**Kick-off: hotel delivery robot**

Hotels want to send small parcels, meals and toiletries to guests' doors at night without calling staff off the desk. We will build a corridor robot with two powered, locking drawers, so that one trip serves two guests. It is sold through dealers, who install and repair it on site. Plan for 800 a year. It is a middle-price product: cost matters, but a robot that fails in a corridor costs us more.

**Load.** Each drawer carries 10 kg. A parcel of 200 x 220 x 150 mm must lift straight out, and nobody should reach lower than 400 mm. A loaded, open drawer must not tip the robot. No drawer may push a guest with more than 50 N.

**Travel.** 1 m/s on carpet and tile, ramps of 7 degrees, sills of 10 mm. Ten hours on a charge, then full again within five hours at a dock it finds itself. It calls the lifts by radio.

**Size.** At most 750 mm long, 650 mm wide and 1.2 m high with the drawers shut, to share a lift with guests. Aim for 60 kg.

**Safety.** It must see obstacles over at least the front half circle, and notice a touch anywhere round its foot. The stop button must halt it within 0.5 m from full speed and survive a 500 N blow.

**Use.** A touch screen for guests, and an advertising screen facing backwards. A drink spilled on top must do no harm. With a flat battery, staff must free the parcels and roll the robot away with ordinary hand tools.

**Service.** A dealer must reach the base without dismantling the body.

**Our shop.** We work sheet metal and formed plastics. There is no money for moulding tools for pieces over 350 mm, and two people assemble each robot.

The designer's answer:

**Keeping six wheels on the floor**

I start with the weight. My running sum of the parts is 67 kg, so with two parcels I design for 87 kg. A 7 degree ramp pulls back with 87 × 9.81 × sin 7° = 104 N, and carpet at 3% adds about 26 N.

Two driven wheels let the robot turn on the spot. With one caster behind them it would stand on a triangle, which is poor for a tall body that opens drawers. I take four casters, one near each corner. Six wheels on a rigid plate would let the drive wheels hang in every dip. Sprung drive wheels would keep contact, but their grip wouldn't grow much with payload and the body could rock on the springs.

So each side gets a rocker, with the front caster at one end and the drive wheel at the other. Both rockers swing on one 20 mm shaft, and the body rests on that shaft and the rear casters. With the casters trailing, the front one touches 99 mm ahead of the pivot and the tyre 93 mm behind it. The tyre therefore takes 99/192, or 52%, of the pivot load, plus the hub motor's own weight. At the foot of a 7 degree ramp the rocker tilts 7 degrees and the body about 2, so it uses 5 of the 6.4 degrees that the rubber buffers allow.

The drive wheels are bought 165 mm hub motors: no gearbox, no chain, and a brake inside. Their rated 8 N m each gives 2 × 8 / 0.0825 = 194 N against the 130 N of the ramp. At 840 degrees a second they run 1.21 m/s. The two 6003 bearings in each hub are rated in kilonewtons and carry under 200 N on a level floor. The spring-applied brakes hold 8 N m each and set when their supply is cut. On a level floor they stop the robot in 0.5 × 87 × 1.21² / 194 = 0.33 m.

**Heavy things low, parcels high**

The base holds the battery, wheel driver and power board on a 6 mm steel plate. The drawers stand above it, the lower one with its floor at 474 mm. Ten hours at a mean of 100 W take 1,000 Wh; a 25.6 V, 42 Ah lithium iron phosphate battery holds 1,075.

The lidar needs a clear view at leg height. On top of the robot it would miss low luggage, and on the nose it would be kicked. I put it in a 34 mm slot between base and body. Four pillars, continued by spacers, carry the body through the slot, and two walls at 45 degrees hide them. The view is well over 180 degrees. Three depth cameras and six ultrasonic sensors watch what the lidar's plane misses, and a rubber safety edge runs round the foot.

Above the slot stand four 20 mm aluminium profiles, tied by a cargo deck, a shelf, a back plate and a top deck. Holes drilled from one end of each profile set the heights of slides, shelf and shells.

**Drawers that mustn't hurt a guest**

Each tub is 2 mm aluminium on two telescopic ball slides with 250 mm of travel. Loaded it weighs about 13 kg, which needs 13 × 9.81 × sin 7° = 16 N on a ramp, plus a few newtons of friction. A fine lead screw would push harder but couldn't be moved by hand, and a belt needs a second pulley and a tensioner. I use an acetal rack under the tub and a brass pinion of 10 mm pitch radius on a 37 mm gearmotor. The motor needs 0.4 N m for 40 N, and its current limit caps the push at 45 N. The motor stays on the frame, so no cable moves with a drawer.

A solenoid bolt drops into a steel tongue on the tub's back. Its tip is slanted, so a drawer pushed shut latches without power. A wire rod in the bolt's tail ends under the top cover, for a flat battery.

**A skin without big moulds**

At 800 a year, and with our limit on tools, the large panels are vacuum formed in ABS, 3 mm thick but for the 5 mm top cover. Those that must lie flush are formed into hollow tools, which give the outside surface. Such sheet has no bosses, so routed ABS ribs are bonded into most of the panels to take the screws. Only small pieces with detail are moulded: front sensor panel, hatch, pods and drip trays. The tallest is the front panel at 284 mm.

Flat metal is laser-cut and bent here. Rockers are milled from solid aluminium, one shape for both sides. Slides, casters, displays, sensors and computer are bought.

Two fans draw air out through the top. A spill into the vents lands in a tray under each fan and leaves by a hose through the rear housing's floor. A rubber mat sheds water from the lidar slot.

**Wiring, building and opening it**

The harness climbs at the rear through bushed holes in the decks. Only the hub motor cables flex, and they cross near the rocker's pivot. The stop button cuts the drawers, the brake supply and the wheel driver's contactor, while the computer stays on.

We build upwards: rockers and wheels, power units, sensor deck, upper frame, lower shells and drawer, shelf, upper shells and drawer, top. The base is closed last. The skirts are located by pins in the sensor deck. With the hatch, the under-pan and their foot screws out, they drop and come away under the finished body. The battery leaves through the rear hatch.

With no power, two star knobs in the base draw the rockers up. About ten turns tilt each by 3 degrees to the floor, and 192 × sin 3° lifts the drive wheels 10 mm. The robot then rolls on its casters.

**Check against the brief**

The model that follows doesn't yet have the changes I ask for below, and can't be released without them.

- Size: met. 653 x 548 mm over the bumper, and 1,073 mm high over the fan screws. The longer base will use up the 750 mm.
- Mass: missed. 67 kg against 60, and the larger battery and longer base will add to that, so the ramp, sill and stopping sums must be redone. A lighter base plate would cost stability, so I must ask the buyer whether a heavier robot will do.
- Load: met by the slides, rated for 35 kg against the 13 of a loaded drawer.
- Parcel: met only while it lies against the drawer's front. The clear opening is about 250 x 220 mm, and the shallower tub is 175 mm deep over its screw heads. But about 90 mm of the tub stays under the body, where a parcel can slide in travel, so each tub needs a partition, which isn't in the model yet.
- Reach: met for parcels, at 474 mm. Missed for staff, who stoop lower for the main switch, at 394, the cable charger's socket, at 138, and the star knobs, at about 130. The knobs need a drive from above 400 mm, still to be designed. Switch and socket must move up beside the stop button. There the harness climbs close behind the apron and the drains drip in front of it, so their room and their leads have to be worked out.
- Open drawer: met on a level floor. The load and the drawer's shift put 98 × 0.157 + 29 × 0.25 = 23 N m on the pivot line. The rear casters, at an estimated 210 N and 325 mm, give 68.
- Push on a guest: 45 N on a level floor, by the motor's current limit. Facing down a 7 degree ramp, a loaded drawer's weight would add up to 16 N and miss the target, so the controller must keep the drawers shut where the inertial unit feels more than 1.5 degrees. At that slope the weight adds 13 × 9.81 × sin 1.5° = 3.3 N, which makes 48.3. That leaves too little for the spread of motors and bridges, so the current limit must be set lower, from measured pushes. The moving drawer's impact and its reversal are to be tested.
- Speed: met, 1.21 m/s. Ramp: met for drive force; grip on carpet is to be tested.
- Sill: to be tested. The rear casters, with about 270 N on them, need 250 N from rest. The motors peak at 388 N, but the tyres need a friction of about 0.75. If they slip, the rear casters must be larger, and their room under the base plate has to be worked out.
- Ten hours: to be tested with a new battery, missed with an ageing one. A mean of 100 W leaves 7%, so an ageing battery will fall short. It must grow to 55 Ah, about 3 kg more: with a fifth lost, 55 × 25.6 × 0.8 still gives 1,126 Wh. Built as densely as this one, it takes 8.3 litres instead of 6.4. The front pillars, the rear ultrasonic sensors and the hatch's rib leave no room for that, so its place has to be worked out with the longer base. Charging: 39 Ah at 12 A takes 3.3 hours plus the tail, or about 4.5 plus the tail if the robot stays awake and draws 84 W; to be tested.
- View: met in the lidar's plane, where the slot leaves about 270 degrees against 180. How much of the half circle the other sensors cover above and below it has to be worked out. Touch: the edge stands only 6 mm proud, 13 at the rear, so the controller must slow the robot to a crawl as soon as lidar or ultrasonic sensors see something close; to be tested.
- Stopping: on the level 0.33 m plus the brakes' delay, to be tested. At full speed down a 7 degree ramp it would miss, as 64 / (194 - 104) gives 0.71 m. The ramps must therefore be marked on the robot's map, and the controller must hold it to 0.8 m/s down them: 0.5 × 87 × 0.8² / 90 = 0.31 m, plus the same delay. The buyer has yet to say if that is fast enough there.
- Stop button: to be tested. A blow on its axis bends the 5 mm steel bracket to about 81 MPa, against a yield of 235. One on the cap's top edge, 32 mm higher, would just bring a 4 mm bracket to yield; at 5 mm it gives 235 × (4/5)² = 150 MPa. The bought button's own strength is unproven. Standing reach is missed: the button sits only 465 mm up, below the advertising screen. An equally strong second one must go higher, and its place, its bracket and its leads have to be worked out.
- Screens: met, with 10.1 inches in the sloping top and 21.5 at the rear.
- Spills, docking and lift radio: to be tested.
- Flat battery: possible by the layout, but slow, and the pull needed to draw a drawer out by hand is to be tested. The top cover comes off to free the parcels, and the battery must come out before a hand reaches the knobs.
- Base access: the body stays whole, but the screws of under-pan and skirts are driven from below, so the dealer needs a stand that raises the whole robot safely, and none is designed. Mould size: met, at 284 mm against 350. Assembly by two people: to be tested. Cost: not costed.

The footprint leaves stability thin. I estimate that 70 N at the top of the empty robot lifts a wheel, and a person hanging on an open drawer will tip it. With only the upper drawer loaded, a full brake stop comes within a few percent of lifting a wheel. That case goes first on the test list. The base must grow forward to the 750 mm allowed and take the front casters with it, and the rockers must lock while a drawer is open, so that a hanging person would have to tip the robot over those casters. With 97 mm more in front the tyres get 196/289, or 68%, of the pivot load, so for the brake stop the pivot can go forward a little, but only until sills need as much friction as now. The rockers' lock has to be worked out, and so have the longer rockers and the skirt, under-pan and bumper round them. Both cases are then to be tested.

design.py (build123d, millimetres) builds the pieces and their assembly, and ends with product, the parts list, where each made piece names the folder of its shop programs. Its other words: bodies: what moves as one, the first standing still; joins: how the copies of a body hold; joints: a tree, each at 0 in the pose drawn; stops: copies that meet at the end of a range; couples: gears, screws, belts and cables; rolls: how it runs on the floor; cables: drawn only; order: each copy with the way it comes from, and how far; show: about six seconds of the product at work; along: threaded on before the wire is fixed; carries: the load of its use; yearly: how many are made in a year; spec: the ratings, loads, sizes and flows of such a product; drives: what moves each axis; tools: tool points with their payload. Part 1 of 4:

FILE: design.py
"""Hotel delivery robot: two powered drawers on a two-wheel base with rockers. The front is -x, the left side is -y."""
import math
from functools import cache

from build123d import *


UP, DOWN, FORE, AFT, LEFT, RIGHT = (Vector(v) for v in ((0, 0, 1), (0, 0, -1), (-1, 0, 0), (1, 0, 0), (0, -1, 0), (0, 1, 0)))
SIDES = (-1, 1)                                   # left, right
FOOT = (Align.CENTER, Align.CENTER, Align.MIN)
CLEAR = {2.9: 3.4, 3: 3.4, 3.5: 4, 4: 4.5, 4.2: 4.5, 5: 5.5, 6: 6.6, 8: 9}   # clearance holes by screw size
PILOT = {2.9: 2.3, 3.5: 2.7, 4.2: 3.2}            # pilot holes of the screws for plastics
FAR = 800                                         # reaches past everything

# ---- The skin. Rows: z, x of the front, x of the rear, half width, fullness of the front, of the rear (2 is an ellipse)
SKIRT = ((104, -325, 309, 268, 2.8, 2.8), (140, -311, 296, 265, 2.65, 2.65), (180, -292, 280, 261, 2.5, 2.5),
         (230, -265, 259, 254, 2.25, 2.25), (270, -251, 249, 248, 2.05, 2.05), (310, -246, 246, 246, 2, 2),
         (440, -246, 246, 246, 2, 2))
BODY = ((410, -250, 243, 244, 2, 2), (427, -243, 242, 243, 2, 2), (452, -230, 240, 241, 2.1, 2.05),
        (480, -216, 239, 238, 2.4, 2.15), (535, -204, 237, 233, 2.9, 2.35), (650, -193, 231, 224, 3.6, 2.7),
        (740, -184, 226, 219, 4.3, 3.1), (900, -177, 219, 212, 5, 4.4), (1060, -174, 214, 205, 5.5, 6.2))
WALL, SEAM, BOND = 3, 1, 0.15                     # formed sheet, gap between panels, glue line
SKIRT_FOOT, CREASE, NECK_TOP, NECK_R = 84, SKIRT[0][0], 426, SKIRT[-1][3]
SKIRT_SEAM_Y, SKIRT_SEAM_TURN = 96, 8             # the skirts' edges lie on a plane that opens toward the rear
SLOT_FLOOR, SLOT_ROOF, SLOT_END = 368, 402, 80    # lidar slot; its end is measured along the seam plane
COLLAR_END, COLLAR_FILLET = 38, 5
HATCH_TOP, HATCH_HALF, HATCH_CORNER, REAR_COLLAR_FOOT = 330, 125, 25, 319
DOCK_WINDOW = (160, 192, 220)                     # bottom, top, width
GRILLE_Z, GRILLE_ROWS, GRILLE_ANGLE, GRILLE_COLUMNS, GRILLE_PITCH, GRILLE_D = 276, 9, 202, 5, 9, 5
STRIP_Z, STRIP_WIDE, STRIP_THICK = (115, 262), 24, 4          # light strips beside the front panel
STRIP_LEAD = (-72, 200)                           # y, z of the hole for a strip's lead
BUMPER_LEAD = (-30, 74)                           # y, z of the hole for the bumper's lead
BUMPER_FOOT, PAN_FOOT, PAN_INSET = 64, 36, (5, 6, 26)
BUMPER_PROUD, BUMPER_TAIL = 6, 13                 # at the rear it stands 8 beyond the charge contacts, and it opens within 3
SPLIT_Y = 160                                     # the side shells end here, front and rear
SILL_TOP, BAND_Z, FRONT_TOP, FRONT_ARCH, ARCH_HALF = 450, (726, 755), 962, 15, 165
RIDGE_X, RIM_Z, ROOF_SLOPE = 88, 1046, 11.5       # the rim is level behind the ridge and falls toward the front
TOP_WALL, TOP_BRIM, TOP_RISE, TOP_LAP = 5, 8, 19, 1.5
TOP_SECTION_Z, CROWN = 1020, (-110, 172, 155, 4.5, 4.5)
SCREEN_X, SCREEN_GLASS, SCREEN_BODY = -10, (138, 219), (155, 236, 10)       # 10.1 inch touch screen
VENT_X, VENT_Y, VENT_PITCH, VENT_D = 128, 85, 9, 5                          # air outlets in the top
FAN, FAN_HOLES, INLET = (50, 50, 20), (40, 40), 3.5                         # a fan under each outlet
DRIP_TRAY, DRIP_WALL, DRIP_POST = (60, 68, 8), 2, (7, 17)                   # catches what is spilled into an outlet
SPOUT, SPOUT_Y, HOSE, HOSE_BEND = (5.3, 3, 10), 31, (7, 5), 18
HOSE_TURN, DRAIN = (187, 994), (214, 140)         # x, z where a hose turns down, and x, y where it leaves the wedge's floor
MICROPHONE_D, MICROPHONE_PROUD, MICROPHONE_FLANGE = 50, 1, (62, 4)
WEDGE_FOOT, WEDGE_X, WEDGE_LEAN, WEDGE_BACK, WEDGE_FILLET = 519, 241, 3.25, 176, 7
WEDGE_NOTCH = (37, 230)                           # cable way in its floor: from the face, width
WEDGE_SCREW, WEDGE_STAY, WEDGE_STAY_Y = (214, 540), 18, 124                 # x, z of the screw in each flank
WEDGE_GAUGE = 0.25                                # near their crown its formed flanks are so much thicker than drawn
DISPLAY_Z, DISPLAY_GLASS, DISPLAY_BODY = 783, (268, 476), (292, 496, 14)    # 21.5 inch panel
GLASS_R = 8                                       # corners of both screens
VESA, VESA_UP = 75, 40                            # VESA 75 holes, above the panel's middle
POD_X, POD_Z, POD_WALL, POD_HIGH, POD_TAPER, POD_GAP = 5, 908, 2.5, 38, 15, 0.18
POD_FLANGE_R, POD_FLANGE, POD_FLANGE_TOP, POD_FLANGE_SLOPE, POD_FLARE, POD_BLEND = 63, 3, 111, 13, 5, 6
POD_R, POD_FACET, POD_FACET_SLOPE = 54, (105, 48), 16         # the facet meets the flange, the face at these heights
POD_WINDOW, POD_WINDOW_DOWN, POD_PANE_LAP, POD_PANE = (80, 24), 38, 3, 2
POD_EYE = (84, 13, 30)                            # camera opening underneath: width, from and to the height
POD_BOSSES, POD_BOSS_D, POD_CABLE = ((-35, 82), (35, 102)), 7, (0, 85)
POD_CAMERA_V, POD_CAMERA_HOLES = -8, 24
STOP_Z, SWITCH_Z, PANEL_HOLE = 465, 394, 22.3     # IEC 60947-5-1 hole of 22.3
STOP_CAP, STOP_CAP_X, STOP_STROKE, STOP_BEZEL, STOP_HOLE = (60, 64, 5), 246.5, 4, (29, 15), 32        # pressed home, the cap is 1 off the apron
STOP_X, STOP_BRACKET, STOP_WIDE, STOP_FOOT, STOP_HOLES = 226, 5, 64, 42, [(207, -23), (207, 23)]      # the steel bracket that takes the blow
SOCKET_Y, SOCKET_Z, SOCKET_D = 70, 138, 16        # GX16 socket for a cable charger
CONTACT, CONTACT_Z, CONTACT_HOLES, CONTACT_PAD = (80, 10, 5), (93, 140), 50, 0.5
SONAR_D, SONAR_SEAT_D, SONAR_FLARE = 16, 22, 10   # each sonar looks level out of a flared pocket
FRONT_SONARS, REAR_SONARS = [(y, z) for z in (145, 230) for y in (-32, 32)], [(-95, 262), (95, 262)]
CAMERA_Z, CAMERA_WINDOW = 312, (72, 18)
SLEEVE, SLEEVE_GRIP = {4: 6, 6: 9}, 0.08          # holes for the knurled sleeves that keep screws from crushing plastic, and their interference
RIB, THIN_RIB, RIB_WIDE = 12, 6, 25               # ribs bonded into the shells
SIDE_RIB_Z, SIDE_RIB_BOND = (470, 720, 749, 950), 0.18
RIB_LUG, RIB_RELIEF, RIB_PLAY = 18, 9, (0.05, 1.5)            # a side rib's front lug lies on its upright, and the rear one stands off
RIB_PIN, RIB_PIN_HOLE, RIB_GAP = (4, 16), 4.1, 1  # pins bonded in the skirt's top ribs, and the gap under the sensor deck
FRONT_RIB_Y = 70
COVER_RIB_X, COVER_RIB_Y, COVER_RIB_LEG, LID_SCREW_X = (-70, 135), 131, 40, (-45, 115)

# ---- Chassis
PLATE_Z, PLATE = 98, 6                            # underside and thickness of the base plate
PLATE_TOP = PLATE_Z + PLATE
TYRE_D, TYRE_WIDE, HUB_D, HUB_WIDE, TRACK = 165, 45, 125, 52, 410           # 6.5 inch hub motor
AXLE_Z, AXLE_D, AXLE_FLAT = TYRE_D / 2, 16, 6
CLAMP, CLAMP_HOLES, CLAMP_GAP, CLAMP_THREAD = (46, 60, 10), (30, 40), 0.5, 13     # its screws take 5 N m
# A rocker on each side carries a drive wheel and a front caster, and shares the load between them; the body stands on its pivots and on the rear casters.
ROCKER_Y, ROCKER_WIDE, ROCKER_FILLET, SWING = 140, CLAMP[1], 7, 6.4         # the foot of a ramp of 8 degrees takes 5.8 of the swing
BEAM_X, BEAM_Z, BOSS_TOP, CASTER_PAD = (-145, -38), (48, 83), 102, (73, 14)
PIVOT_X, PIVOT_D, PIVOT_THREAD, PIVOT_FLOAT = -93, 20, 20, 0.2
BUSH, BUSH_FLANGE, PIVOT_WASHER = (23, 20), (30, 1.5), (28, 9, 3)           # ISO 3547 flanged bush, ISO 7094 washer
SUPPORT, SUPPORT_BASE, SUPPORT_AXIS, SUPPORT_HOLES = (30, 20, 51), (60, 10), 31, (42, 0)                # SK20
PIVOT_Z, PIVOT_END = PLATE_Z - SUPPORT_AXIS, ROCKER_Y + ROCKER_WIDE / 2 + BUSH_FLANGE[1] + PIVOT_FLOAT
SUPPORT_Y = 2 * ROCKER_Y - PIVOT_END - SUPPORT[1] / 2
BUFFER, BUFFER_STUD, BUFFER_ARM, ROCKER_THREAD = (20, 10), 18, 36, 24
TOW_INBOARD, TOW_LONG, TOW_Z, TOW_SLOT = 15, 40, PLATE_TOP + 8, (17, 8)     # a tow screw is parked clear of the plate
TOW_TURNS, TOW_SWING = 9.9, 4                     # screwed down, it draws its drive wheel 10 off the floor
CASTER_D, CASTER_WIDE, CASTER_TRAIL, CASTER_HOLES, CASTER_PLATE = 75, 24, 20, (52, 42), (70, 60, 3)
FRONT_CASTERS, REAR_CASTERS = ([(x, -y), (x, y)] for x, y in ((-212, ROCKER_Y), (212, 130)))            # as far out as they can swivel under the bumper
CASTERS = FRONT_CASTERS + REAR_CASTERS
POST_D, PILLAR_D, ROD_THREAD = 16, 18, 16
SPIGOT_HOLE, SPIGOT_PLAY, SPIGOT = 12, 0.2, 4     # spigots on pillars and spacers locate both decks
PILLARS = [(-50, -70), (-50, 70), (120, -170), (120, 170)]
DECK_WASHER = (18, 1.6)                           # ISO 10644, captive on the deck screws
PAN_POSTS = [(x, side * y) for x, y in ((-278, 84), (-108, 215), (108, 215), (268, 76)) for side in SIDES]
BATTERY, BATTERY_X, TRAY, TRAY_HIGH = (250, 150, 170), 89, 2, 16
BATTERY_SOCKET, BATTERY_SOCKET_X = (24, 40, 14), 55
PAD, PAD_FITTED = (30, 120, 5), 3.5               # foam, squeezed by 30%
TRAY_HOLES = [(BATTERY_X + x, y) for x in (-55, 55) for y in (-50, 50)]
BATTERY_Z = PLATE_TOP + TRAY + PAD_FITTED
STRAP, STRAP_WIDE, STRAP_X, STRAP_LIP, STRAP_FOOT = 4, 124, 223, 52, 48     # the bracket that holds the battery down
STRAP_Z, STRAP_HOLES = BATTERY_Z + BATTERY[2] + PAD_FITTED, [(258, -50), (258, 50)]
DRIVER_X, DRIVER, DRIVER_HOLES = -226, (97, 150, 31), (60, 140)
POWER_BOARD_X, POWER_BOARD = -114, (100, 130)
POWER_BOARD_SCREWS = ((-45, -60), (-45, 60), (45, -60), (45, 60), (45, 2))  # the fifth bears the push on the heavy plugs
CONVERTER_AT, CONVERTER, CONVERTER_HOLES = (-111, -143), (64, 54, 30), (54, 0)
CONTACTOR_AT, CONTACTOR, CONTACTOR_HOLES = (-112, 150), (60, 40, 45), (50, 0)
BOARD, STANDOFF, STANDOFF_D, CLINCH_D, INSERT = 1.6, 12, 4.2, 5.4, (5, 8)
MOTOR_CABLE_HOLES, HARNESS_HOLES, GROMMET_HOLE = [(-143, -86), (-143, 86)], [(186, -72), (186, 72)], 28
DECK, CARGO_DECK, SHEET, BRACKET = 4, 6, 3, 2     # sheet thicknesses
SENSOR_DECK_Z, CARGO_DECK_Z = SLOT_FLOOR - DECK, NECK_TOP - CARGO_DECK
LIDAR_X, LIDAR_Z, LIDAR_BOX, LIDAR_HEAD = -195, 338, (50, 50, 35), (44, 35)
LIDAR_HOLES, CAMERA_HOLES, CAMERA_BOX = [(5, -18), (5, 18)], 28, (24, 90, 25)
LIDAR_BRACKET_X, LIDAR_FEET = (-14, 23), [(x, y) for x in (-5, 14) for y in (-44, 44)]     # from the lidar's axis
SPEAKER_R, SPEAKER_ANGLE, SPEAKER_BOX, SPEAKER_HOLES = 200, 207, (30, 54, 60), [(24, -17), (24, 17)]
IMU_X, IMU_BOX, IMU_HOLES = 30, (52, 36, 15), (44, 0)
SLOT_WALL_APEX, SLOT_WALL_RUN, SLOT_WALL_FOOT = -163, (22, 326), 20         # the two walls stand at 45 degrees
SLOT_WALL_HOLES = [(-110, 13), (110, 13)]
MAT, MAT_LAP, MAT_GRIP = 1.5, 2, 0.25             # rubber on the slot's floor
COLLAR_HOLES = [(x, side * y) for x, y in ((-170, 90), (0, 200)) for side in SIDES]
SILL_HOLES, APRON_HOLES, REAR_COLLAR_HOLES = ([(x, -y), (x, y)] for x, y in ((-190, 70), (218, 50), (224, 50)))
PANEL_TOP_HOLES, PANEL_FOOT_HOLES = ([(x, -y), (x, y)] for x, y in ((-230, 42), (-308, 30)))
SKIRT_TOP_ANGLES, SKIRT_FOOT_ANGLES = (215, 250, 278), (205, 240, 300, 325)
HATCH_SCREWS = [(-124, 92), (124, 92), (-70, 324), (70, 324)]
HATCH_RIB_Z, HATCH_RIB = 318, 20

# ---- Upper frame and drawers
PROFILE, UPRIGHT_X, UPRIGHT_Y = 20, (-145, 160), 153          # 20 x 20 profile, slot 6
INSIDE_Y = UPRIGHT_Y - PROFILE / 2
UPRIGHTS = [(x, side * UPRIGHT_Y) for x in UPRIGHT_X for side in SIDES]
TOP_DECK_Z, TOP_DECK_X, SHELF_TOP, SHELF_X, SHELF_FLANGE = 980, (-156, 173), 731, (-157, 166), 22
SHELF_HALF, SHELF_HOLE, SHELF_HOLE_Y = INSIDE_Y - 1.5, 5.5, 123             # it passes between the uprights with play, and has wide holes
LEDGE_WIDE, LEDGE_LEG, LEDGE_HOLES, LEDGE_SCREW_Z = 36, 28, 20, 708         # the four brackets that it lies on
CLIP, CROSS_LEAD_X, CLIP_Y = (12, 12, 6), 100, (-90, 0, 90)                 # the lead between the side bars is clipped to the shelf
BAND_RIB_HOLES, BROW_HOLES = ([(x, -y), (x, y)] for x, y in ((UPRIGHT_X[0], SHELF_HOLE_Y), (-144, 80)))
BACK_X, BACK_Z, BACK_HOLES_Z = UPRIGHT_X[1] + PROFILE / 2, (530, 975), (560, 690, 935)
DISPLAY_BRACKET, DISPLAY_FOOT, DISPLAY_FEET = (100, 104), 22, (70, 132)
BACK_CABLE_HOLE, SADDLE, SADDLE_Z = (90, 750), (28, 27, 8), 690
CONTROL_BOARD_X, CONTROL_BOARD, CONTROL_BOARD_HOLES = -35, (100, 130), (90, 120)
COMPUTER_X, COMPUTER, COMPUTER_HOLES = 100, (110, 150, 42), (80, 138)
RADIO_X, RADIO, RADIO_HOLES = -110, (40, 100, 18), (0, 92)
ANTENNA, ANTENNA_X, ANTENNA_Z = (70, 14, 1.5), 60, 1028
STROKE = 250
TUB_X, TUB_LONG, TUB_WALL, TUB_ABOVE = -160, 320, 2, 46       # front of the shut tub; its floor above the deck
SLIDE, SLIDE_X, SLIDE_ABOVE, SLIDE_MIDDLE = (328, 12.7, 35), -158, 70, 75   # telescopic slide; its middle member begins at 75
SLIDE_TAPS, SLIDE_TAB = (35, 165, 280), 0.4       # its sprung tabs take up a side space of 12.7 to 13.5
TUB_HALF = INSIDE_Y - SLIDE[1] - SLIDE_TAB
# Each drawer: deck that it stands on, height of its tub, how far it is out
DRAWERS = {"Upper": (SHELF_TOP, 180, 125), "Lower": (NECK_TOP, 205, 0)}
MODULE, TEETH, FACE, BACKLASH = 1, 20, 10, 0.1
MESH_PLAY, TUB_FLOAT = 0.3, 2                     # a tub is screwed on in upright slots while its rack lies on a shim over the pinion
RACK_HIGH, RACK_LONG, RACK_FROM, RACK_HOLES = 14, 310, 2, (25, 160, 295)
PITCH_R, PINION_X, PINION_HUB, SHAFT_D = MODULE * TEETH / 2, -125, (16, 7.5), 6
PINION_ABOVE = TUB_ABOVE - RACK_HIGH + MODULE - PITCH_R - MESH_PLAY
GEARMOTOR_D, GEARMOTOR_OFFSET, GEARMOTOR_Y, GEARMOTOR_PCD, GEARMOTOR_FEET = 37, 7, 17, 31, [(-26, 14), (26, 14)]
STRIKER, STRIKER_WIDE, STRIKER_EYE, STRIKER_ABOVE, STRIKER_HOLES = 4, 36, 8.5, 148, 20
LOCK_X, LOCK_Y, LOCK_STROKE, LOCK_HOLES = 183, {"Upper": 0, "Lower": 26}, 8, 38
RELEASE_D, RELEASE_THREAD, RELEASE_Z, RELEASE_GRIP, RELEASE_BEND = 3, 6, 1032, 25, 6
HOME_Y, HOME_HOLES, BUFFER_Y = 60, 20, 100
LED_BAR, POD_LAMP, RECEIVER = (260, 8, 4), (50, 8, 4), (40, 20, 14)
POWER_SOCKETS = {"battery": (36, 0), "switch": (32, -33), "contactor": (34, 37), "driver": (36, 19), "charge": (18, -54), "converter": (-8, -55),
                 "battery bus": (46, 14), "driver bus": (-22, 2), "left brake": (-26, -44), "right brake": (-26, 44),
                 "trunk": (19.5, 52), "coil": (-4, 56), "stop": (-18, 56), "bumper": (-26, -56), "left strip": (-42, -42), "right strip": (-42, 42),
                 "front sonars": (-42, -2), "receiver": (-42, 12), "rear sonars": (-42, 26)}
CONTROL_SOCKETS = {"trunk": (29, 52), "upper motor": (8, 56), "lower motor": (-10, 56), "bars": (-24, 56), "right lamp": (-35, 56), "computer": (42, 0),
                   "upper lock": (32, -56), "upper home": (20, -56), "lower lock": (6, -56), "lower home": (-6, -56), "left lamp": (-35, -56)}
FRONT_SCREWS = 30                                 # from the tub's floor and rim
SLOT_LIP, SLOT_MOUTH, SLOT_WIDE, SLOT_DEEP, PROFILE_BORE = 1.8, 6.2, 11, 6.1, 4.2


# ---------------------------------------------------------------- Shapes that several pieces share
def row_at(rows, z):
    """The row at height z, on curves that pass through the given rows and never overshoot them."""
    k = min(max(sum(row[0] <= z for row in rows) - 1, 0), len(rows) - 2)
    step = rows[k + 1][0] - rows[k][0]
    t = (z - rows[k][0]) / step

    def rate(j, i):
        j = min(max(j, 0), len(rows) - 2)
        return (rows[j + 1][i] - rows[j][i]) / (rows[j + 1][0] - rows[j][0])

    def slope(j, i):
        p, q = rate(j - 1, i), rate(j, i)
        return 2 * p * q / (p + q) if p * q > 0 else 0

    return [(1 + 2 * t) * (1 - t) ** 2 * rows[k][i] + t * t * (3 - 2 * t) * rows[k + 1][i]
            + step * t * (1 - t) * ((1 - t) * slope(k, i) - t * slope(k + 1, i)) for i in range(1, 6)]


def oval(angle, front, rear, half, full_front, full_rear):
    c, s = math.cos(math.radians(angle)), math.sin(math.radians(angle))
    n = full_rear if c > 0 else full_front
    r = (abs(2 * c / (rear - front)) ** n + abs(s / half) ** n) ** (-1 / n)
    return Vector((front + rear) / 2 + r * c, r * s)


def skin_point(rows, z, angle, inset=0):
    """Point and outward normal at height z, inset under the skin. Below the first row the skin is upright."""
    level = max(z, rows[0][0])
    row = row_at(rows, level)
    along = (oval(angle + 0.05, *row) - oval(angle - 0.05, *row)).normalized()
    out = Vector(along.Y, -along.X)
    lean = (oval(angle, *row_at(rows, level + 1)) - oval(angle, *row)).dot(out)
    point = oval(angle, *row) - out * inset * math.hypot(1, lean) + UP * z
    return point, (out - UP * lean * (z >= level)).normalized()


def skin_at(rows, way, y, z, inset=0):
    """Point and normal at y and z on the front (way FORE) or the rear (AFT)."""
    low, high = (270, 90) if way == FORE else (-90, 90)
    for _ in range(30):
        angle = (low + high) / 2
        low, high = (angle, high) if skin_point(rows, z, angle, inset)[0].Y < y else (low, angle)
    return skin_point(rows, z, angle, inset)


ANGLES = [6 * k for k in range(60)]


def ring(points):
    return Face(Wire([Edge.make_spline(points, periodic=True, parameters=list(range(len(points) + 1)))]))


def skin_section(rows, z, inset=0, at=None):
    """The skin's section at z, laid at height at."""
    shift = UP * (0 if at is None else at - z)
    return ring([skin_point(rows, z, angle, inset)[0] + shift for angle in ANGLES])


def rib_outline(rows, z, thick, bond=BOND):
    """The largest flat outline that fits inside the shell from z up over thick."""
    pairs = [[skin_point(rows, h, angle, WALL + bond)[0] - UP * h for h in (z, z + thick)] for angle in ANGLES]
    return ring([min(pair, key=lambda point: point.length) for pair in pairs])


@cache
def body_skin(inset=0):
    low, high, count = BODY[0][0], BODY[-1][0], 32
    with BuildPart() as skin:
        loft([skin_section(BODY, low + (high - low) * k / count, inset) for k in range(count + 1)])
    return skin.part


@cache
def skirt_skin(inset=0):
    high, count = SKIRT[-1][0], 16
    with BuildPart() as skin:
        loft([skin_section(SKIRT, CREASE + (high - CREASE) * k / count, inset) for k in range(count + 1)])
        extrude(skin_section(SKIRT, CREASE, inset), CREASE - BUMPER_FOOT, dir=DOWN)
    return skin.part


def keep_shell(skin, outside=0, inside=WALL):
    """Of what has been drawn so far, keeps the wall of that skin."""
    add(skin(outside), mode=Mode.INTERSECT)
    add(skin(inside), mode=Mode.SUBTRACT)


def block(x, y, z, mode=Mode.ADD):
    """A box between the given limits."""
    with Locations((sum(x) / 2, sum(y) / 2, sum(z) / 2)):
        Box(abs(x[1] - x[0]), abs(y[1] - y[0]), abs(z[1] - z[0]), mode=mode)


def patch(x, y, radius=0, mode=Mode.ADD):
    """A rectangle between the given limits."""
    with Locations((sum(x) / 2, sum(y) / 2)):
        size = abs(x[1] - x[0]), abs(y[1] - y[0])
        RectangleRounded(*size, radius, mode=mode) if radius else Rectangle(*size, mode=mode)


def holes(places, d):
    """Holes in the sketch. Those of 3, 4, 5 and 6 mm are tapped."""
    with Locations(*places):
        Circle(d / 2, mode=Mode.SUBTRACT)


def bores(seats, d, depth, lead=0):
    """Holes that go in from each seat, against its z."""
    with Locations(*[at * Pos(0, 0, -depth) for at in seats]):
        Cylinder(d / 2, depth + lead, align=FOOT, mode=Mode.SUBTRACT)


def seat(point, way=UP):
    """Where a screw's head bears: z points to the driver."""
    return Plane(Vector(point), z_dir=way).location


def seats(places, z, way=UP):
    return [seat((x, y, z), way) for x, y in places]


def skin_seat(rows, way, y, z, inset=0):
    """A seat on the skin, with x level and y upward."""
    point, normal = skin_at(rows, way, y, z, inset)
    return Plane(point, x_dir=UP.cross(normal), z_dir=normal).location


def level_seat(way, y, z):
    """The upright floor of a sonar's pocket, wholly under the skirt's skin."""
    rim = [Vector(y, z) + Vector(SONAR_SEAT_D / 2, 0).rotate(Axis.Z, angle) for angle in range(0, 360, 30)]
    reach = min(skin_at(SKIRT, way, point.X, point.Y)[0].dot(way) for point in rim)
    return Plane(way * math.floor(reach - 1) + Vector(0, y, z), x_dir=UP.cross(way), z_dir=way).location


def pattern(size, at=(0, 0)):
    """The corners of a hole pattern; two holes if it has no width."""
    return sorted({(at[0] + i * size[0] / 2, at[1] + j * size[1] / 2) for i in SIDES for j in SIDES})


def both_sides(places):
    return [(x, -side * y) for side in SIDES for x, y in places]


def carried(at, places):
    return [tuple((at * Pos(x, y)).position)[:2] for x, y in places]


def bent(points, thick):
    """Section of a sheet whose middle runs through points, bent at a radius of one thickness."""
    points = [Vector(p) for p in points]
    runs = [(b - a).normalized() for a, b in zip(points, points[1:])]
    turns = list(zip(runs[:1] + runs, runs + runs[-1:]))
    mitres = [UP.cross(a + b) * thick / 2 / (1 + a.dot(b)) for a, b in turns]
    with BuildSketch() as strip:
        with BuildLine():
            Polyline(*[p - m for p, m in zip(points, mitres)], *[p + m for p, m in zip(points, mitres)][::-1], close=True)
        make_face()
        for point, mitre, (a, b) in list(zip(points, mitres, turns))[1:-1]:
            inward = mitre * math.copysign(1, a.cross(b).Z)
            for corner, radius in ((point + inward, thick), (point - inward, 2 * thick)):
                fillet(strip.vertices().sort_by_distance(corner)[0], radius)
    return strip.sketch


def mirrored(piece):
    with BuildPart() as other:
        add(piece)
        mirror(about=Plane.XZ, mode=Mode.REPLACE)
    return other.part


def tan(degrees):
    return math.tan(math.radians(degrees))


def rim_z(x):
    return RIM_Z - max(RIDGE_X - x, 0) * tan(ROOF_SLOPE)


SEAM_PLANE = Plane(Pos(0, -SKIRT_SEAM_Y) * Rot(0, 0, -SKIRT_SEAM_TURN) * Plane.XZ.location)
SEAM_LEVEL = Rot(0, 0, SKIRT_SEAM_TURN)
SCREEN_AT = Pos(SCREEN_X, 0, rim_z(SCREEN_X) + TOP_RISE) * Rot(0, -ROOF_SLOPE, 0)
DISPLAY_AT = Pos(WEDGE_X - (DISPLAY_Z - WEDGE_FOOT) * tan(WEDGE_LEAN), 0, DISPLAY_Z) * Rot(0, -WEDGE_LEAN, 0) * Plane.YZ.location
POD_LEAN = math.degrees(math.atan((BODY[-3][3] - BODY[-1][3]) / (BODY[-1][0] - BODY[-3][0])))
POD_AT = Pos(POD_X, -row_at(BODY, POD_Z)[2] - POD_GAP, POD_Z) * Rot(90 - POD_LEAN, 0, 0)
GRILLE = [seat(*skin_point(SKIRT, GRILLE_Z + GRILLE_PITCH * row, GRILLE_ANGLE + math.degrees((column + row % 2 / 2) * GRILLE_PITCH / NECK_R)))
          for row in range(GRILLE_ROWS) for column in range(GRILLE_COLUMNS)]
STRIP_HOLE = seat(*skin_at(SKIRT, FORE, *STRIP_LEAD))
BUMPER_HOLE = seat(skin_at(SKIRT, FORE, *BUMPER_LEAD, sum(PAN_INSET[:2]) / 2)[0], FORE)
SKIRT_TOP_HOLES = [tuple(skin_point(SKIRT, SLOT_FLOOR, angle, WALL + RIB_WIDE / 2)[0])[:2] for angle in SKIRT_TOP_ANGLES]
SKIRT_FOOT_HOLES = [tuple(skin_point(SKIRT, CREASE, angle, WALL + RIB_WIDE / 2 + 2)[0])[:2] for angle in SKIRT_FOOT_ANGLES]
HATCH_SEATS = [skin_seat(SKIRT, AFT, y, z) for y, z in HATCH_SCREWS]
CONTACT_SEATS = [skin_seat(SKIRT, AFT, 0, z, -CONTACT_PAD) for z in CONTACT_Z]
CONTACT_SCREWS = [at * Pos(x, y) for at in CONTACT_SEATS for x, y in pattern((CONTACT_HOLES, 0))]
FRONT_SONAR_SEATS = [level_seat(FORE, y, z) for y, z in FRONT_SONARS]
REAR_SONAR_SEATS = [level_seat(AFT, y, z) for y, z in REAR_SONARS]
STOP_AT, SWITCH_AT, SOCKET_AT = Pos(STOP_X, 0, STOP_Z) * Plane.YZ.location, skin_seat(SKIRT, AFT, 0, SWITCH_Z), skin_seat(SKIRT, AFT, SOCKET_Y, SOCKET_Z)
STOP_OPENING = skin_seat(BODY, AFT, 0, STOP_Z)


# ---------------------------------------------------------------- Skirt
def seam_room(way, gap=SEAM):
    """Plan of the room between the two skirts' edges, at the front or at the rear."""
    x = way.X * FAR / 2
    near, far = (SKIRT_SEAM_Y + at * tan(SKIRT_SEAM_TURN) - gap for at in (0, x))
    with BuildSketch() as plan:
        Polygon(*[(0, -near), (x, -far), (x, far), (0, near)][::round(way.X)], align=None)
    return plan.sketch


def skirt_profile():
    """The left skirt, seen square to its seam plane."""
    radius = (SLOT_ROOF - SLOT_FLOOR) / 2
    collar = SEAM_PLANE.to_local_coords(Vector(COLLAR_END + SEAM, -NECK_R)).X
    horn = (collar, SLOT_FLOOR + radius + math.sqrt(radius ** 2 - (collar - SLOT_END + radius) ** 2))
    with BuildSketch() as profile:
        with BuildLine():
            Polyline(horn, (collar, NECK_TOP), (FAR, NECK_TOP), (FAR, SKIRT_FOOT), (-FAR, SKIRT_FOOT), (-FAR, SLOT_FLOOR), (SLOT_END - radius, SLOT_FLOOR))
            ThreePointArc((SLOT_END - radius, SLOT_FLOOR), (SLOT_END, SLOT_FLOOR + radius), horn)
        make_face()
    return profile.sketch


@cache
def make_left_skirt():
    """It is drawn with its seam plane square to y."""
    with BuildPart() as skirt:
        extrude(SEAM_LEVEL * SEAM_PLANE.location * skirt_profile(), FAR / 2, dir=LEFT)
        keep_shell(lambda inset: SEAM_LEVEL * skirt_skin(inset))
        bores([SEAM_LEVEL * at for at in (*GRILLE, STRIP_HOLE)], GRILLE_D, 2 * WALL, WALL)
    return skirt.part


def make_right_skirt():
    return mirrored(make_left_skirt())


@cache
def panel_skin(inset=0):
    """The skirt's skin with the sonars' pockets and the flat pads of the charge contacts."""
    floor, deep = SONAR_SEAT_D / 2 + inset * tan(45 - SONAR_FLARE / 2), SONAR_SEAT_D
    with BuildPart() as skin:
        add(skirt_skin(inset))
        with Locations(*[at * Pos(0, 0, -inset) for at in FRONT_SONAR_SEATS + REAR_SONAR_SEATS]):
            Cone(floor, floor + deep * tan(SONAR_FLARE), deep, align=FOOT, mode=Mode.SUBTRACT)
        for at in CONTACT_SEATS:
            with BuildSketch(Plane(at).offset(-inset)):
                SlotOverall(CONTACT[0] + 3, CONTACT[1] + 3)
            extrude(amount=WALL, dir=FORE)
    return skin.part


def panel_room(way, profile):
    """The room between the skirts' seams, within a profile of y and z."""
    with BuildPart() as room:
        extrude(Plane.XY.offset(SKIRT_FOOT) * seam_room(way), NECK_TOP - SKIRT_FOOT)
        extrude(Plane.YZ * profile, FAR, dir=way, mode=Mode.INTERSECT)
    return room.part


def front_profile():
    with BuildSketch() as profile:
        patch((-FAR, FAR), (0, SLOT_FLOOR))
        with Locations((0, CAMERA_Z)):
            SlotOverall(*CAMERA_WINDOW, mode=Mode.SUBTRACT)
        holes(FRONT_SONARS, SONAR_D)
    return profile.sketch


def make_front_panel():
    with BuildPart() as panel:
        add(panel_room(FORE, front_profile()))
        keep_shell(panel_skin)
    return panel.part


def hatch_head(gap=0):
    """The hatch's top edge with its round corners."""
    with BuildSketch() as head:
        patch((-HATCH_HALF - gap, HATCH_HALF + gap), (0, HATCH_TOP + gap), HATCH_CORNER + gap)
    return head.sketch


def hatch_profile():
    low, high, wide = DOCK_WINDOW
    with BuildSketch() as profile:
        add(hatch_head())
        patch((-FAR, FAR), (0, HATCH_TOP - HATCH_CORNER))
        patch((-wide / 2, wide / 2), (low, high), 6, Mode.SUBTRACT)
        holes(REAR_SONARS, SONAR_D)
    return profile.sketch


def make_hatch():
    with BuildPart() as hatch:
        add(panel_room(AFT, hatch_profile()))
        keep_shell(panel_skin)
        bores(HATCH_SEATS, CLEAR[3.5], 2 * WALL, WALL)
        bores(CONTACT_SCREWS, SLEEVE[4], 2 * WALL, WALL)
        bores([SOCKET_AT], SOCKET_D + 0.2, 2 * WALL, WALL)
    return hatch.part


def make_dock_window():
    low, high, wide = DOCK_WINDOW
    with BuildPart() as window:     # bonded behind the hatch's opening
        block((0, FAR), (-wide / 2 - 6, wide / 2 + 6), (low - 6, high + 6))
        keep_shell(skirt_skin, WALL + BOND, WALL + BOND + POD_PANE)
    return window.part


def rear_collar_profile():
    with BuildSketch() as profile:
        patch((-FAR, FAR), (REAR_COLLAR_FOOT, NECK_TOP))
        add(hatch_head(SEAM), mode=Mode.SUBTRACT)
    return profile.sketch


def make_rear_collar():
    half = SKIRT_SEAM_Y + (NECK_R - 40) * tan(SKIRT_SEAM_TURN) - SEAM
    with BuildPart() as collar:
        with BuildSketch(Plane.XY.offset(REAR_COLLAR_FOOT)):
            Circle(NECK_R)
            Circle(NECK_R - WALL, mode=Mode.SUBTRACT)
            patch((0, FAR), (-half, half), mode=Mode.INTERSECT)
        extrude(amount=NECK_TOP - REAR_COLLAR_FOOT)
        extrude(Plane.YZ * rear_collar_profile(), FAR, dir=AFT, mode=Mode.INTERSECT)
        bores([SWITCH_AT], PANEL_HOLE, 2 * WALL, WALL)
    return collar.part


def collar_pan(inset=0, high=NECK_TOP):
    """The round pan whose underside is the roof of the lidar slot; its rim has 3 degrees of draft."""
    radius = lambda z: NECK_R - inset - (NECK_TOP - z) * tan(3)
    with BuildPart() as pan:
        with Locations((0, 0, SLOT_ROOF + inset)):
            Cone(radius(SLOT_ROOF + inset), radius(high), high - SLOT_ROOF - inset, align=FOOT)
        fillet(pan.faces().sort_by(Axis.Z)[0].edges(), COLLAR_FILLET + 1 - inset)
    return pan.part


def collar_openings():
    with BuildSketch() as openings:
        with Locations((LIDAR_X, 0)):
            Circle(LIDAR_HEAD[0] / 2 + 3)
        with Locations(*PILLARS[:2]):
            Circle(PILLAR_D / 2 + 2)
    return openings.sketch


def make_slot_collar():
    with BuildPart() as collar:
        add(collar_pan())
        add(collar_pan(WALL, NECK_TOP + 1), mode=Mode.SUBTRACT)
        split(bisect_by=Plane.YZ.offset(COLLAR_END), keep=Keep.BOTTOM)
        extrude(Plane.XY.offset(SLOT_ROOF) * collar_openings(), WALL, mode=Mode.SUBTRACT)
        bores(seats(COLLAR_HOLES, SLOT_ROOF, DOWN), SLEEVE[4], WALL)
    return collar.part


def pan_body(inset=0, high=SKIRT_FOOT):
    """The under-pan: a drafted band for the bumper, then a chamfer down to a flat bottom."""
    top, knee, foot = PAN_INSET
    with BuildPart() as pan:
        loft([skin_section(SKIRT, CREASE, foot + inset * 0.4, PAN_FOOT + inset), skin_section(SKIRT, CREASE, knee + inset * 0.95, BUMPER_FOOT + inset / 4),
              skin_section(SKIRT, CREASE, top + inset * 0.95 - (high - SKIRT_FOOT) * (knee - top) / (SKIRT_FOOT - BUMPER_FOOT), high)], ruled=True)
    return pan.part


def pan_openings():
    with BuildSketch() as openings:
        with Locations(*CASTERS):
            Circle(CASTER_D / 2 + CASTER_TRAIL + 5)
        for side in SIDES:
            patch((-TYRE_D / 2 - 3, TYRE_D / 2 + 3), (side * (TRACK - HUB_WIDE - 8) / 2, side * (TRACK + HUB_WIDE + 8) / 2), 10)
    return openings.sketch


def make_under_pan():
    with BuildPart() as pan:
        add(pan_body())
        add(pan_body(WALL, SKIRT_FOOT + 1), mode=Mode.SUBTRACT)
        extrude(Plane.XY.offset(PAN_FOOT - 1) * pan_openings(), BUMPER_FOOT - PAN_FOOT, mode=Mode.SUBTRACT)
        bores(seats(PAN_POSTS, PAN_FOOT, DOWN), SLEEVE[6], WALL)
        bores([BUMPER_HOLE], GRILLE_D, 2 * WALL, WALL)
    return pan.part


def make_bumper():
    """A safety edge with a switch strip inside, bonded round the under-pan."""
    top, knee, _ = PAN_INSET
    high = SKIRT_FOOT - SEAM / 2 - BUMPER_FOOT
    nose = ((0, 0), (0.1, 0.5), (0.3, 0.9), (0.5, 1), (0.7, 0.9), (0.9, 0.5), (1, 0))
    proud = lambda angle: BUMPER_PROUD + (BUMPER_TAIL - BUMPER_PROUD) * max(math.cos(math.radians(angle)), 0) ** 2
    with BuildPart() as bumper:
        loft([ring([skin_point(SKIRT, BUMPER_FOOT + high * up, angle, -1 - (proud(angle) - 1) * out)[0] for angle in ANGLES]) for up, out in nose])
        loft([skin_section(SKIRT, CREASE, knee - BOND, BUMPER_FOOT), skin_section(SKIRT, CREASE, top - BOND, SKIRT_FOOT)], ruled=True, mode=Mode.SUBTRACT)
    return bumper.part


@cache
def make_left_light_strip():
    with BuildPart() as strip:
        with BuildSketch(SEAM_PLANE.offset(SEAM)):
            patch((-FAR, 0), STRIP_Z)
        extrude(amount=STRIP_WIDE)
        keep_shell(skirt_skin, -STRIP_THICK, -BOND)
    return strip.part


def make_right_light_strip():
    return mirrored(make_left_light_strip())


def make_charge_contact():
    """Its lead's lug is clamped against it through a brass sleeve, with no plastic in the joint."""
    long, wide, thick = CONTACT
    with BuildPart() as contact:
        with BuildSketch():
            SlotOverall(long, wide)
            holes(pattern((CONTACT_HOLES, 0)), 4)
        extrude(amount=thick)
    return contact.part


# ---------------------------------------------------------------- Body
def side_panel(profile):
    """The left side of the body's wall within a profile of x and z."""
    extrude(Plane.XZ.offset(SPLIT_Y) * profile, FAR / 4, dir=LEFT)
    keep_shell(body_skin)


def level(low, high):
    with BuildSketch() as strip:
        patch((-FAR / 2, FAR / 2), (low, high))
    return strip.sketch


def under_rim():
    with BuildSketch() as profile:
        Polygon((-FAR / 2, BAND_Z[1]), (FAR / 2, BAND_Z[1]), *[(x, rim_z(x) - BOND) for x in (FAR / 2, RIDGE_X, -FAR / 2)], align=None)
    return profile.sketch


@cache
def make_left_lower_shell():
    with BuildPart() as shell:
        side_panel(level(NECK_TOP + SEAM, BAND_Z[0]))
    return shell.part


def make_right_lower_shell():
    return mirrored(make_left_lower_shell())


@cache
def make_left_light_band():
    with BuildPart() as band:
        side_panel(level(BAND_Z[0] + BOND, BAND_Z[1] - SEAM / 2))
    return band.part


def make_right_light_band():
    return mirrored(make_left_light_band())


POD_SHELL_HOLES = [*[(at, CLEAR[2.9]) for at in POD_BOSSES], *[(at, CLEAR[3]) for at in pattern((POD_CAMERA_HOLES, 0), (0, POD_CAMERA_V))], (POD_CABLE, 12)]


@cache
def make_left_upper_shell():
    with BuildPart() as shell:
        side_panel(under_rim())
        for at, d in POD_SHELL_HOLES:
            bores([POD_AT * Pos(*at)], d, 2 * WALL)
    return shell.part


def make_right_upper_shell():
    return mirrored(make_left_upper_shell())


def end_panel(way, low, high, gap=SEAM):
    """The body's wall between the side shells, at the front or at the rear."""
    block((0, way.X * FAR), (gap - SPLIT_Y, SPLIT_Y - gap), (low, high))
    keep_shell(body_skin)


def arch(lift=0):
    """All that lies above the arched top edge of the upper drawer front."""
    half = ARCH_HALF
    with BuildSketch() as above:
        with BuildLine():
            ThreePointArc((-half, FRONT_TOP + lift), (0, FRONT_TOP + FRONT_ARCH + lift), (half, FRONT_TOP + lift))
            Polyline((half, FRONT_TOP + lift), (half, RIM_Z), (-half, RIM_Z), (-half, FRONT_TOP + lift))
        make_face()
    return above.sketch


def make_lower_front():
    with BuildPart() as front:
        end_panel(FORE, SILL_TOP + 2 * SEAM, BAND_Z[0] - 2 * SEAM, 2 * SEAM)
    return front.part


def make_upper_front():
    with BuildPart() as front:
        end_panel(FORE, BAND_Z[1] + SEAM, FRONT_TOP + FRONT_ARCH + 1, 2 * SEAM)
        extrude(Plane.YZ * arch(), FAR, dir=FORE, mode=Mode.SUBTRACT)
    return front.part


def make_brow():
    with BuildPart() as brow:
        end_panel(FORE, FRONT_TOP, rim_z(BODY[-1][1]) - SEAM)
        extrude(Plane.YZ * arch(2 * SEAM), FAR, dir=FORE, mode=Mode.INTERSECT)
    return brow.part


def make_front_light_band():
    with BuildPart() as band:
        end_panel(FORE, BAND_Z[0], BAND_Z[1] - SEAM)
    return band.part


def make_apron():
    with BuildPart() as apron:
        end_panel(AFT, NECK_TOP + SEAM, WEDGE_FOOT - INLET)
        bores([STOP_OPENING], STOP_HOLE, 2 * WALL, WALL)
    return apron.part


def sill_cap(inset=0, low=NECK_TOP):
    """The foot of the body, closed by a flat top with a broken edge."""
    knee, top = SILL_TOP - 4 - inset / 2, SILL_TOP - inset
    with BuildPart() as cap:
        loft([skin_section(BODY, low, inset), skin_section(BODY, knee, inset), skin_section(BODY, top, 3 + inset * 0.7)], ruled=True)
    return cap.part


def make_sill():
    with BuildPart() as sill:
        block((-FAR, TUB_X + 2), (SEAM - SPLIT_Y, SPLIT_Y - SEAM), (NECK_TOP + SEAM, FAR))
        add(sill_cap(), mode=Mode.INTERSECT)
        add(sill_cap(WALL), mode=Mode.SUBTRACT)
        bores(seats(SILL_HOLES, SILL_TOP), SLEEVE[4], 2 * WALL)
    return sill.part


def wedge_body(inset=0, back=WEDGE_BACK):
    """The rear display's housing, 3 degrees of draft on its walls; it runs up past the rim."""
    half = SPLIT_Y - SEAM - inset + (WEDGE_BACK - back) * tan(3)
    with BuildPart() as wedge:
        with BuildSketch(Plane.YZ.offset(back)):
            patch((-half, half), (WEDGE_FOOT + SPLIT_Y - SEAM - half, RIM_Z + 40), WEDGE_FILLET + 5 - inset)
        extrude(amount=WEDGE_X - back + 5, taper=3)
        split(bisect_by=Plane(DISPLAY_AT).offset(-inset), keep=Keep.BOTTOM)
        fillet(wedge.faces().sort_by(Axis.X)[-1].edges(), WEDGE_FILLET - inset)
    return wedge.part


def screen_opening(glass):
    with BuildSketch() as opening:
        RectangleRounded(glass[0] + SEAM, glass[1] + SEAM, GLASS_R + SEAM / 2)
    return opening.sketch


def wedge_flank(x, inset=0):
    return SPLIT_Y - SEAM - inset - (x - WEDGE_BACK) * tan(3)


WEDGE_SEATS = [seat((WEDGE_SCREW[0], side * wedge_flank(WEDGE_SCREW[0]), WEDGE_SCREW[1]), Vector(tan(3), side)) for side in SIDES]
DRAIN_SEATS = seats(both_sides([DRAIN]), WEDGE_FOOT + (DRAIN[0] - WEDGE_BACK) * tan(3), DOWN)


def make_rear_wedge():
    with BuildPart() as wedge:
        add(wedge_body())
        add(wedge_body(WALL, WEDGE_BACK - 1), mode=Mode.SUBTRACT)
        split(bisect_by=Plane.XY.offset(RIM_Z - SEAM / 2), keep=Keep.BOTTOM)
        extrude(DISPLAY_AT * screen_opening(DISPLAY_GLASS), WALL + 1, both=True, mode=Mode.SUBTRACT)
        chamfer(wedge.faces().sort_by_distance((DISPLAY_AT * Pos(0, -DISPLAY_GLASS[1] / 2 - 5, 1)).position)[0].inner_wires()[0].edges(), 0.4)    # deburred
        depth, wide = WEDGE_NOTCH
        with BuildSketch(Plane(DISPLAY_AT).offset(-depth)), Locations((0, WEDGE_FOOT - DISPLAY_Z)):
            Rectangle(wide, 30)
        extrude(amount=-FAR / 8, mode=Mode.SUBTRACT)
        bores(WEDGE_SEATS, CLEAR[3.5], 2 * WALL, WALL)
        bores(DRAIN_SEATS, HOSE[0], 2 * WALL, WALL)
    return wedge.part


def roof_ring(row, inset, lift):
    """An outline on the roof as two curves: the falling front and the level rear."""
    spot = lambda angle: skin_point(((0, *row), (FAR, *row)), 0, angle, inset)[0]
    low, high = 0, 180
    for _ in range(50):
        ridge = (low + high) / 2
        low, high = (ridge, high) if spot(ridge).X > RIDGE_X else (low, ridge)
    curves = []
    for start, end in ((ridge, 360 - ridge), (-ridge, ridge)):
        points = [spot(start + (end - start) * k / 48) for k in range(49)]
        curves.append(Edge.make_spline([p + UP * (rim_z(p.X) + lift) for p in points], parameters=list(range(49))))
    return curves


def roof_solid(rings):
    """A ruled loft through outlines on the roof, closed at both ends."""
    walls = [Face.make_surface_from_curves(a, b) for one, other in zip(rings, rings[1:]) for a, b in zip(one, other)]
    caps = [Face(Wire([curve, Edge.make_line(curve @ 1, curve @ 0)])) for curve in rings[0] + rings[-1]]
    return Solid(Shell(walls + caps)).fix()


RIM = row_at(BODY, TOP_SECTION_Z)


def roof_hump(lift=0):
    """Crown and foot of the top cover's hump: its inside, or lifted by the wall, its outside."""
    shift = (TOP_WALL - lift) / 4
    return [roof_ring(CROWN, shift, TOP_RISE + lift), roof_ring(RIM, TOP_BRIM + shift, lift)]


VENTS = [(VENT_X, side * VENT_Y) for side in SIDES]
TOP_HOLES = [(x + i * VENT_PITCH, y + j * VENT_PITCH) for x, y in VENTS for i in range(-2, 3) for j in range(-2, 3) if abs(i * j) < 4]
FAN_SCREWS = seats([hole for at in VENTS for hole in pattern(FAN_HOLES, at)], RIM_Z + TOP_RISE + TOP_WALL)


def lid_seats(y, lift):
    """Seats on the top cover's crown, lifted above its inside."""
    return [Pos(x, y, rim_z(x) + TOP_RISE + lift) * Rot(0, -ROOF_SLOPE * (x < RIDGE_X), 0) for x in LID_SCREW_X]


LID_SEATS = [at for side in SIDES for at in lid_seats(side * COVER_RIB_Y, TOP_WALL)]


def top_openings():
    """Plan of the openings for screen and microphones; their walls are upright, and the leaning glass passes between them."""
    middle = SCREEN_AT * Pos(0, 0, TOP_WALL / 2)
    with BuildSketch() as openings:
        with Locations((middle.position.X, 0)):
            add(screen_opening((SCREEN_GLASS[0] * math.cos(math.radians(ROOF_SLOPE)) + TOP_WALL * tan(ROOF_SLOPE), SCREEN_GLASS[1])))
        with Locations((VENT_X, 0)):
            Circle((MICROPHONE_D + SEAM) / 2)
    return openings.sketch


def make_top_cover():
    with BuildPart() as cover:
        add(roof_solid([*roof_hump(), *[roof_ring(RIM, -TOP_LAP, lift) for lift in (0, TOP_WALL)], *roof_hump(TOP_WALL)[::-1]]))
        extrude(top_openings(), RIM_Z + 2 * TOP_RISE, mode=Mode.SUBTRACT)
        bores(seats(TOP_HOLES, RIM_Z + TOP_RISE + TOP_WALL), VENT_D, TOP_WALL + 1)
        bores(FAN_SCREWS, CLEAR[3.5], TOP_WALL + 1)
        with Locations(*LID_SEATS):
            CounterSinkHole(CLEAR[4] / 2, 9 / 2, TOP_WALL + 1, 90)       # for ISO 10642 M4
    return cover.part

def drip_pan(inset=0):
    long, wide, high = DRIP_TRAY
    with BuildPart() as pan:
        with BuildSketch(Plane.XY.offset(high)):
            patch((inset - long / 2, long / 2 - inset), (inset - long / 2, wide - long / 2 - inset), 6 - inset)
        extrude(amount=inset - high, taper=3)
        fillet(pan.faces().sort_by(Axis.Z)[0].edges(), DRIP_WALL + 1 - inset)
    return pan.part


def spout_bore():
    _, bore, long = SPOUT
    with BuildPart() as way, Locations((0, SPOUT_Y, -long)):
        Cone(bore / 2, bore / 2 + (long + DRIP_WALL) * tan(1), long + DRIP_WALL, align=FOOT)
    return way.part


def make_drip_tray():
    """Hangs under a fan by the fan's screws; the air passes between its posts, and a hose leads spills from its spout to the outside."""
    (post, high), (spout, _, long) = DRIP_POST, SPOUT
    with BuildPart() as tray:
        add(drip_pan())
        add(drip_pan(DRIP_WALL), mode=Mode.SUBTRACT)
        with Locations(*seats(pattern(FAN_HOLES), DRIP_WALL)):
            Cone(post / 2 + (high - DRIP_WALL) * tan(1), post / 2, high - DRIP_WALL, align=FOOT)
            Cone(PILOT[3.5] / 2 - 0.1, PILOT[3.5] / 2 + 0.05, high - DRIP_WALL, align=FOOT, mode=Mode.SUBTRACT)
        with Locations((0, SPOUT_Y, -long)):
            Cone(spout / 2, spout / 2 + long * tan(1), long, align=FOOT)
        add(spout_bore(), mode=Mode.SUBTRACT)
    return tray.part


# ---------------------------------------------------------------- Pods: z is outward, y upward
def shield(radius, top):
    """A half round with sides that flare upward."""
    a = math.radians(POD_FLARE)
    x, y = radius * math.cos(a), -radius * math.sin(a)
    wide = x + (top - y) * math.tan(a)
    with BuildSketch() as outline:
        with BuildLine():
            ThreePointArc((-x, y), (0, -radius), (x, y))
            Polyline((x, y), (wide, top), (-wide, top), (-x, y))
        make_face()
    return outline.sketch


FACET_ACROSS = Vector(1, tan(POD_FACET_SLOPE)).normalized()
FACET = Plane((0, POD_FACET[0], POD_FLANGE), x_dir=FACET_ACROSS,
              z_dir=FACET_ACROSS.cross(Vector(0, POD_FACET[0] - POD_FACET[1], POD_FLANGE - POD_HIGH)))


def pod_body(inset=0):
    """The raised part of a pod, from its back plane to its face."""
    radius = POD_R + POD_FLANGE * tan(POD_TAPER) - inset / math.cos(math.radians(POD_TAPER))
    with BuildPart() as pod:
        extrude(shield(radius, 2 * POD_FACET[0]), POD_HIGH - inset, taper=POD_TAPER)
        split(bisect_by=FACET.offset(-inset), keep=Keep.BOTTOM)
        fillet([e for e in pod.edges() if e.center().Z > POD_HIGH - inset - 0.1 and e.center().Y < POD_FACET[1] - 18], 4 - inset)
    return pod.part


def pod_window(lap=0):
    """The lit window: a parallelogram whose ends stand upright."""
    half, high = POD_WINDOW[0] / 2 + lap, POD_WINDOW[1] / 2 + lap
    skew = high * tan(POD_FACET_SLOPE)
    with BuildSketch() as window:
        Polygon((-half - skew, -high), (half - skew, -high), (half + skew, high), (-half + skew, high), align=None)
        fillet(window.vertices(), 2 + lap)
    return window.sketch


POD_WINDOW_AT = FACET.location * Pos(-POD_WINDOW_DOWN * tan(POD_FACET_SLOPE), -POD_WINDOW_DOWN)


def pod_eye():
    """The camera's opening, drawn downward by a slide."""
    wide, low, high = POD_EYE
    with BuildPart() as eye:
        with BuildSketch(Plane.XZ.offset(POD_R / 4)):
            patch((-wide / 2, wide / 2), (low, high), 4)
        extrude(amount=2 * POD_R, taper=-1)
    return eye.part


@cache
def make_left_pod():
    with BuildPart() as pod:
        with BuildSketch() as flange:
            add(shield(POD_FLANGE_R, 2 * POD_FLANGE_TOP))
            split(bisect_by=Plane((0, POD_FLANGE_TOP, 0), z_dir=(-tan(POD_FLANGE_SLOPE), 1, 0)), keep=Keep.BOTTOM)
            fillet(flange.vertices().sort_by(Axis.Y)[-2:], 4)
        extrude(amount=POD_FLANGE, taper=5)
        add(pod_body())
        fillet(pod.faces().filter_by(Plane.XY).sort_by(Axis.Z)[1].inner_wires()[0].edges().sort_by(Axis.Y)[:-1], POD_BLEND)
        add(pod_body(POD_WALL), mode=Mode.SUBTRACT)
        add(pod_bosses())
        extrude(POD_WINDOW_AT * Pos(0, 0, -POD_WALL - 0.5) * pod_window(), 10, dir=UP, mode=Mode.SUBTRACT)
        add(pod_eye(), mode=Mode.SUBTRACT)
    return pod.part


def pod_bosses():
    with BuildPart() as bosses:
        with Locations(*POD_BOSSES):
            Cone(POD_BOSS_D / 2, POD_BOSS_D / 2 + POD_HIGH * tan(1), POD_HIGH, align=FOOT)
        split(bisect_by=FACET.offset(-POD_WALL / 2), keep=Keep.BOTTOM)
        bores(seats(POD_BOSSES, 0, DOWN), PILOT[2.9], 7.5)
    return bosses.part


def make_right_pod():
    with BuildPart() as pod:
        add(make_left_pod())
        mirror(about=Plane.YZ, mode=Mode.REPLACE)
    return pod.part


def make_pod_light_window():
    with BuildPart() as pane:
        extrude(pod_window(POD_PANE_LAP), POD_PANE / 2, both=True)
    return pane.part


def eye_cone(inset, low, high):
    radius = lambda z: POD_R + (POD_FLANGE - z) * tan(POD_TAPER) - (POD_WALL + BOND + inset) / math.cos(math.radians(POD_TAPER))
    with BuildPart() as cone:
        with Locations((0, 0, low)):
            Cone(radius(low), radius(high), high - low, align=FOOT)
    return cone.part


def make_pod_camera_window():
    low, high = POD_EYE[1] - 4, POD_EYE[2] + 3
    with BuildPart() as window:
        add(eye_cone(0, low, high))
        add(eye_cone(POD_PANE / 2, low, high), mode=Mode.SUBTRACT)
        split(bisect_by=Plane.XZ.offset(6), keep=Keep.TOP)
    return window.part


# ---------------------------------------------------------------- Ribs that are bonded into the formed shells
# Each shell lies in a nest on its trimmed edges while the jig's pins hold its ribs by their holes; the methacrylate fills gaps of up to 3 mm.
RIB_ENDS = [(x + way * (PROFILE / 2 + play), way) for x, way, play in zip(UPRIGHT_X, (1, -1), RIB_PLAY)]
LUG_HOLES, LUG_HOLE_DEEP = [(seat((x, -UPRIGHT_Y, 0), FORE * way), d) for (x, way), d in zip(RIB_ENDS, (PILOT[4.2], 4.2))], 14


def side_rib(z):
    """Follows a side shell, and lies on the outer faces of two uprights. Its front lug is screwed fast, and the rear one floats on the end of a screw.
    Turned over, it serves the right side."""
    back = UPRIGHT_Y + PROFILE / 2
    with BuildPart() as rib:
        with BuildSketch() as outline:
            add(rib_outline(BODY, z, RIB, SIDE_RIB_BOND))
            patch((-FAR, FAR), (-FAR, -back), mode=Mode.INTERSECT)
            patch([x for x, _ in RIB_ENDS], (-back, RIB_LUG - back))
            chamfer(outline.vertices().group_by(Axis.Y)[-1], 1)
            patch([x + way * RIB_LUG for x, way in RIB_ENDS], (-back, 0), RIB_RELIEF / 2, Mode.SUBTRACT)
            holes([(x - way * RIB_RELIEF / 2, -back) for x, way in RIB_ENDS], RIB_RELIEF)     # room for the cutter
        extrude(amount=RIB / 2, both=True)
        for at, d in LUG_HOLES:
            bores([at], d, LUG_HOLE_DEEP)
    return rib.part


def make_foot_rib():
    return side_rib(SIDE_RIB_Z[0])


def make_waist_rib():
    return side_rib(SIDE_RIB_Z[1])


def make_band_rib():
    return side_rib(SIDE_RIB_Z[2])


def make_shoulder_rib():
    return side_rib(SIDE_RIB_Z[3])


def skirt_band(z):
    """A strip that follows the left skirt, as far as the front panel."""
    with BuildSketch() as band:
        add(rib_outline(SKIRT, z, RIB))
        add(skin_section(SKIRT, z, WALL + RIB_WIDE, 0), mode=Mode.SUBTRACT)
        patch((-FAR, FAR), (-FAR, 0), mode=Mode.INTERSECT)
        add(seam_room(FORE, 0), mode=Mode.SUBTRACT)
    return band.sketch


TOP_RIB_Z = SENSOR_DECK_Z - RIB_GAP - RIB


def make_skirt_top_rib():
    """Its pins stand in the sensor deck: with its foot screws out, a skirt drops with them and comes away under the finished body."""
    with BuildPart() as rib:
        with BuildSketch():
            add(skirt_band(TOP_RIB_Z))
            add(seam_room(AFT, 0), mode=Mode.SUBTRACT)
            holes(SKIRT_TOP_HOLES, RIB_PIN_HOLE)
        extrude(amount=RIB / 2, both=True)
    return rib.part


def make_skirt_foot_rib():
    with BuildPart() as rib:
        with BuildSketch():
            add(skirt_band(PLATE_Z - RIB))
            patch((0, FAR), (HATCH_SCREWS[0][0] + 14, FAR), mode=Mode.SUBTRACT)    # it runs on behind the hatch
            holes(SKIRT_FOOT_HOLES, SLEEVE[4])
        extrude(amount=RIB / 2, both=True)
        bores([Pos(0, 0, RIB / 2 - PLATE_Z) * HATCH_SEATS[0]], PILOT[3.5], 15)
    return rib.part


def end_rib(rows, z, thick, x, half, places=(), d=0):
    """Follows a front or rear panel, from x outward and half to each side."""
    with BuildSketch() as rib:
        add(rib_outline(rows, z, thick))
        patch((x, math.copysign(FAR, x)), (-half, half), mode=Mode.INTERSECT)
        if places:
            holes(places, d)
    return rib.sketch
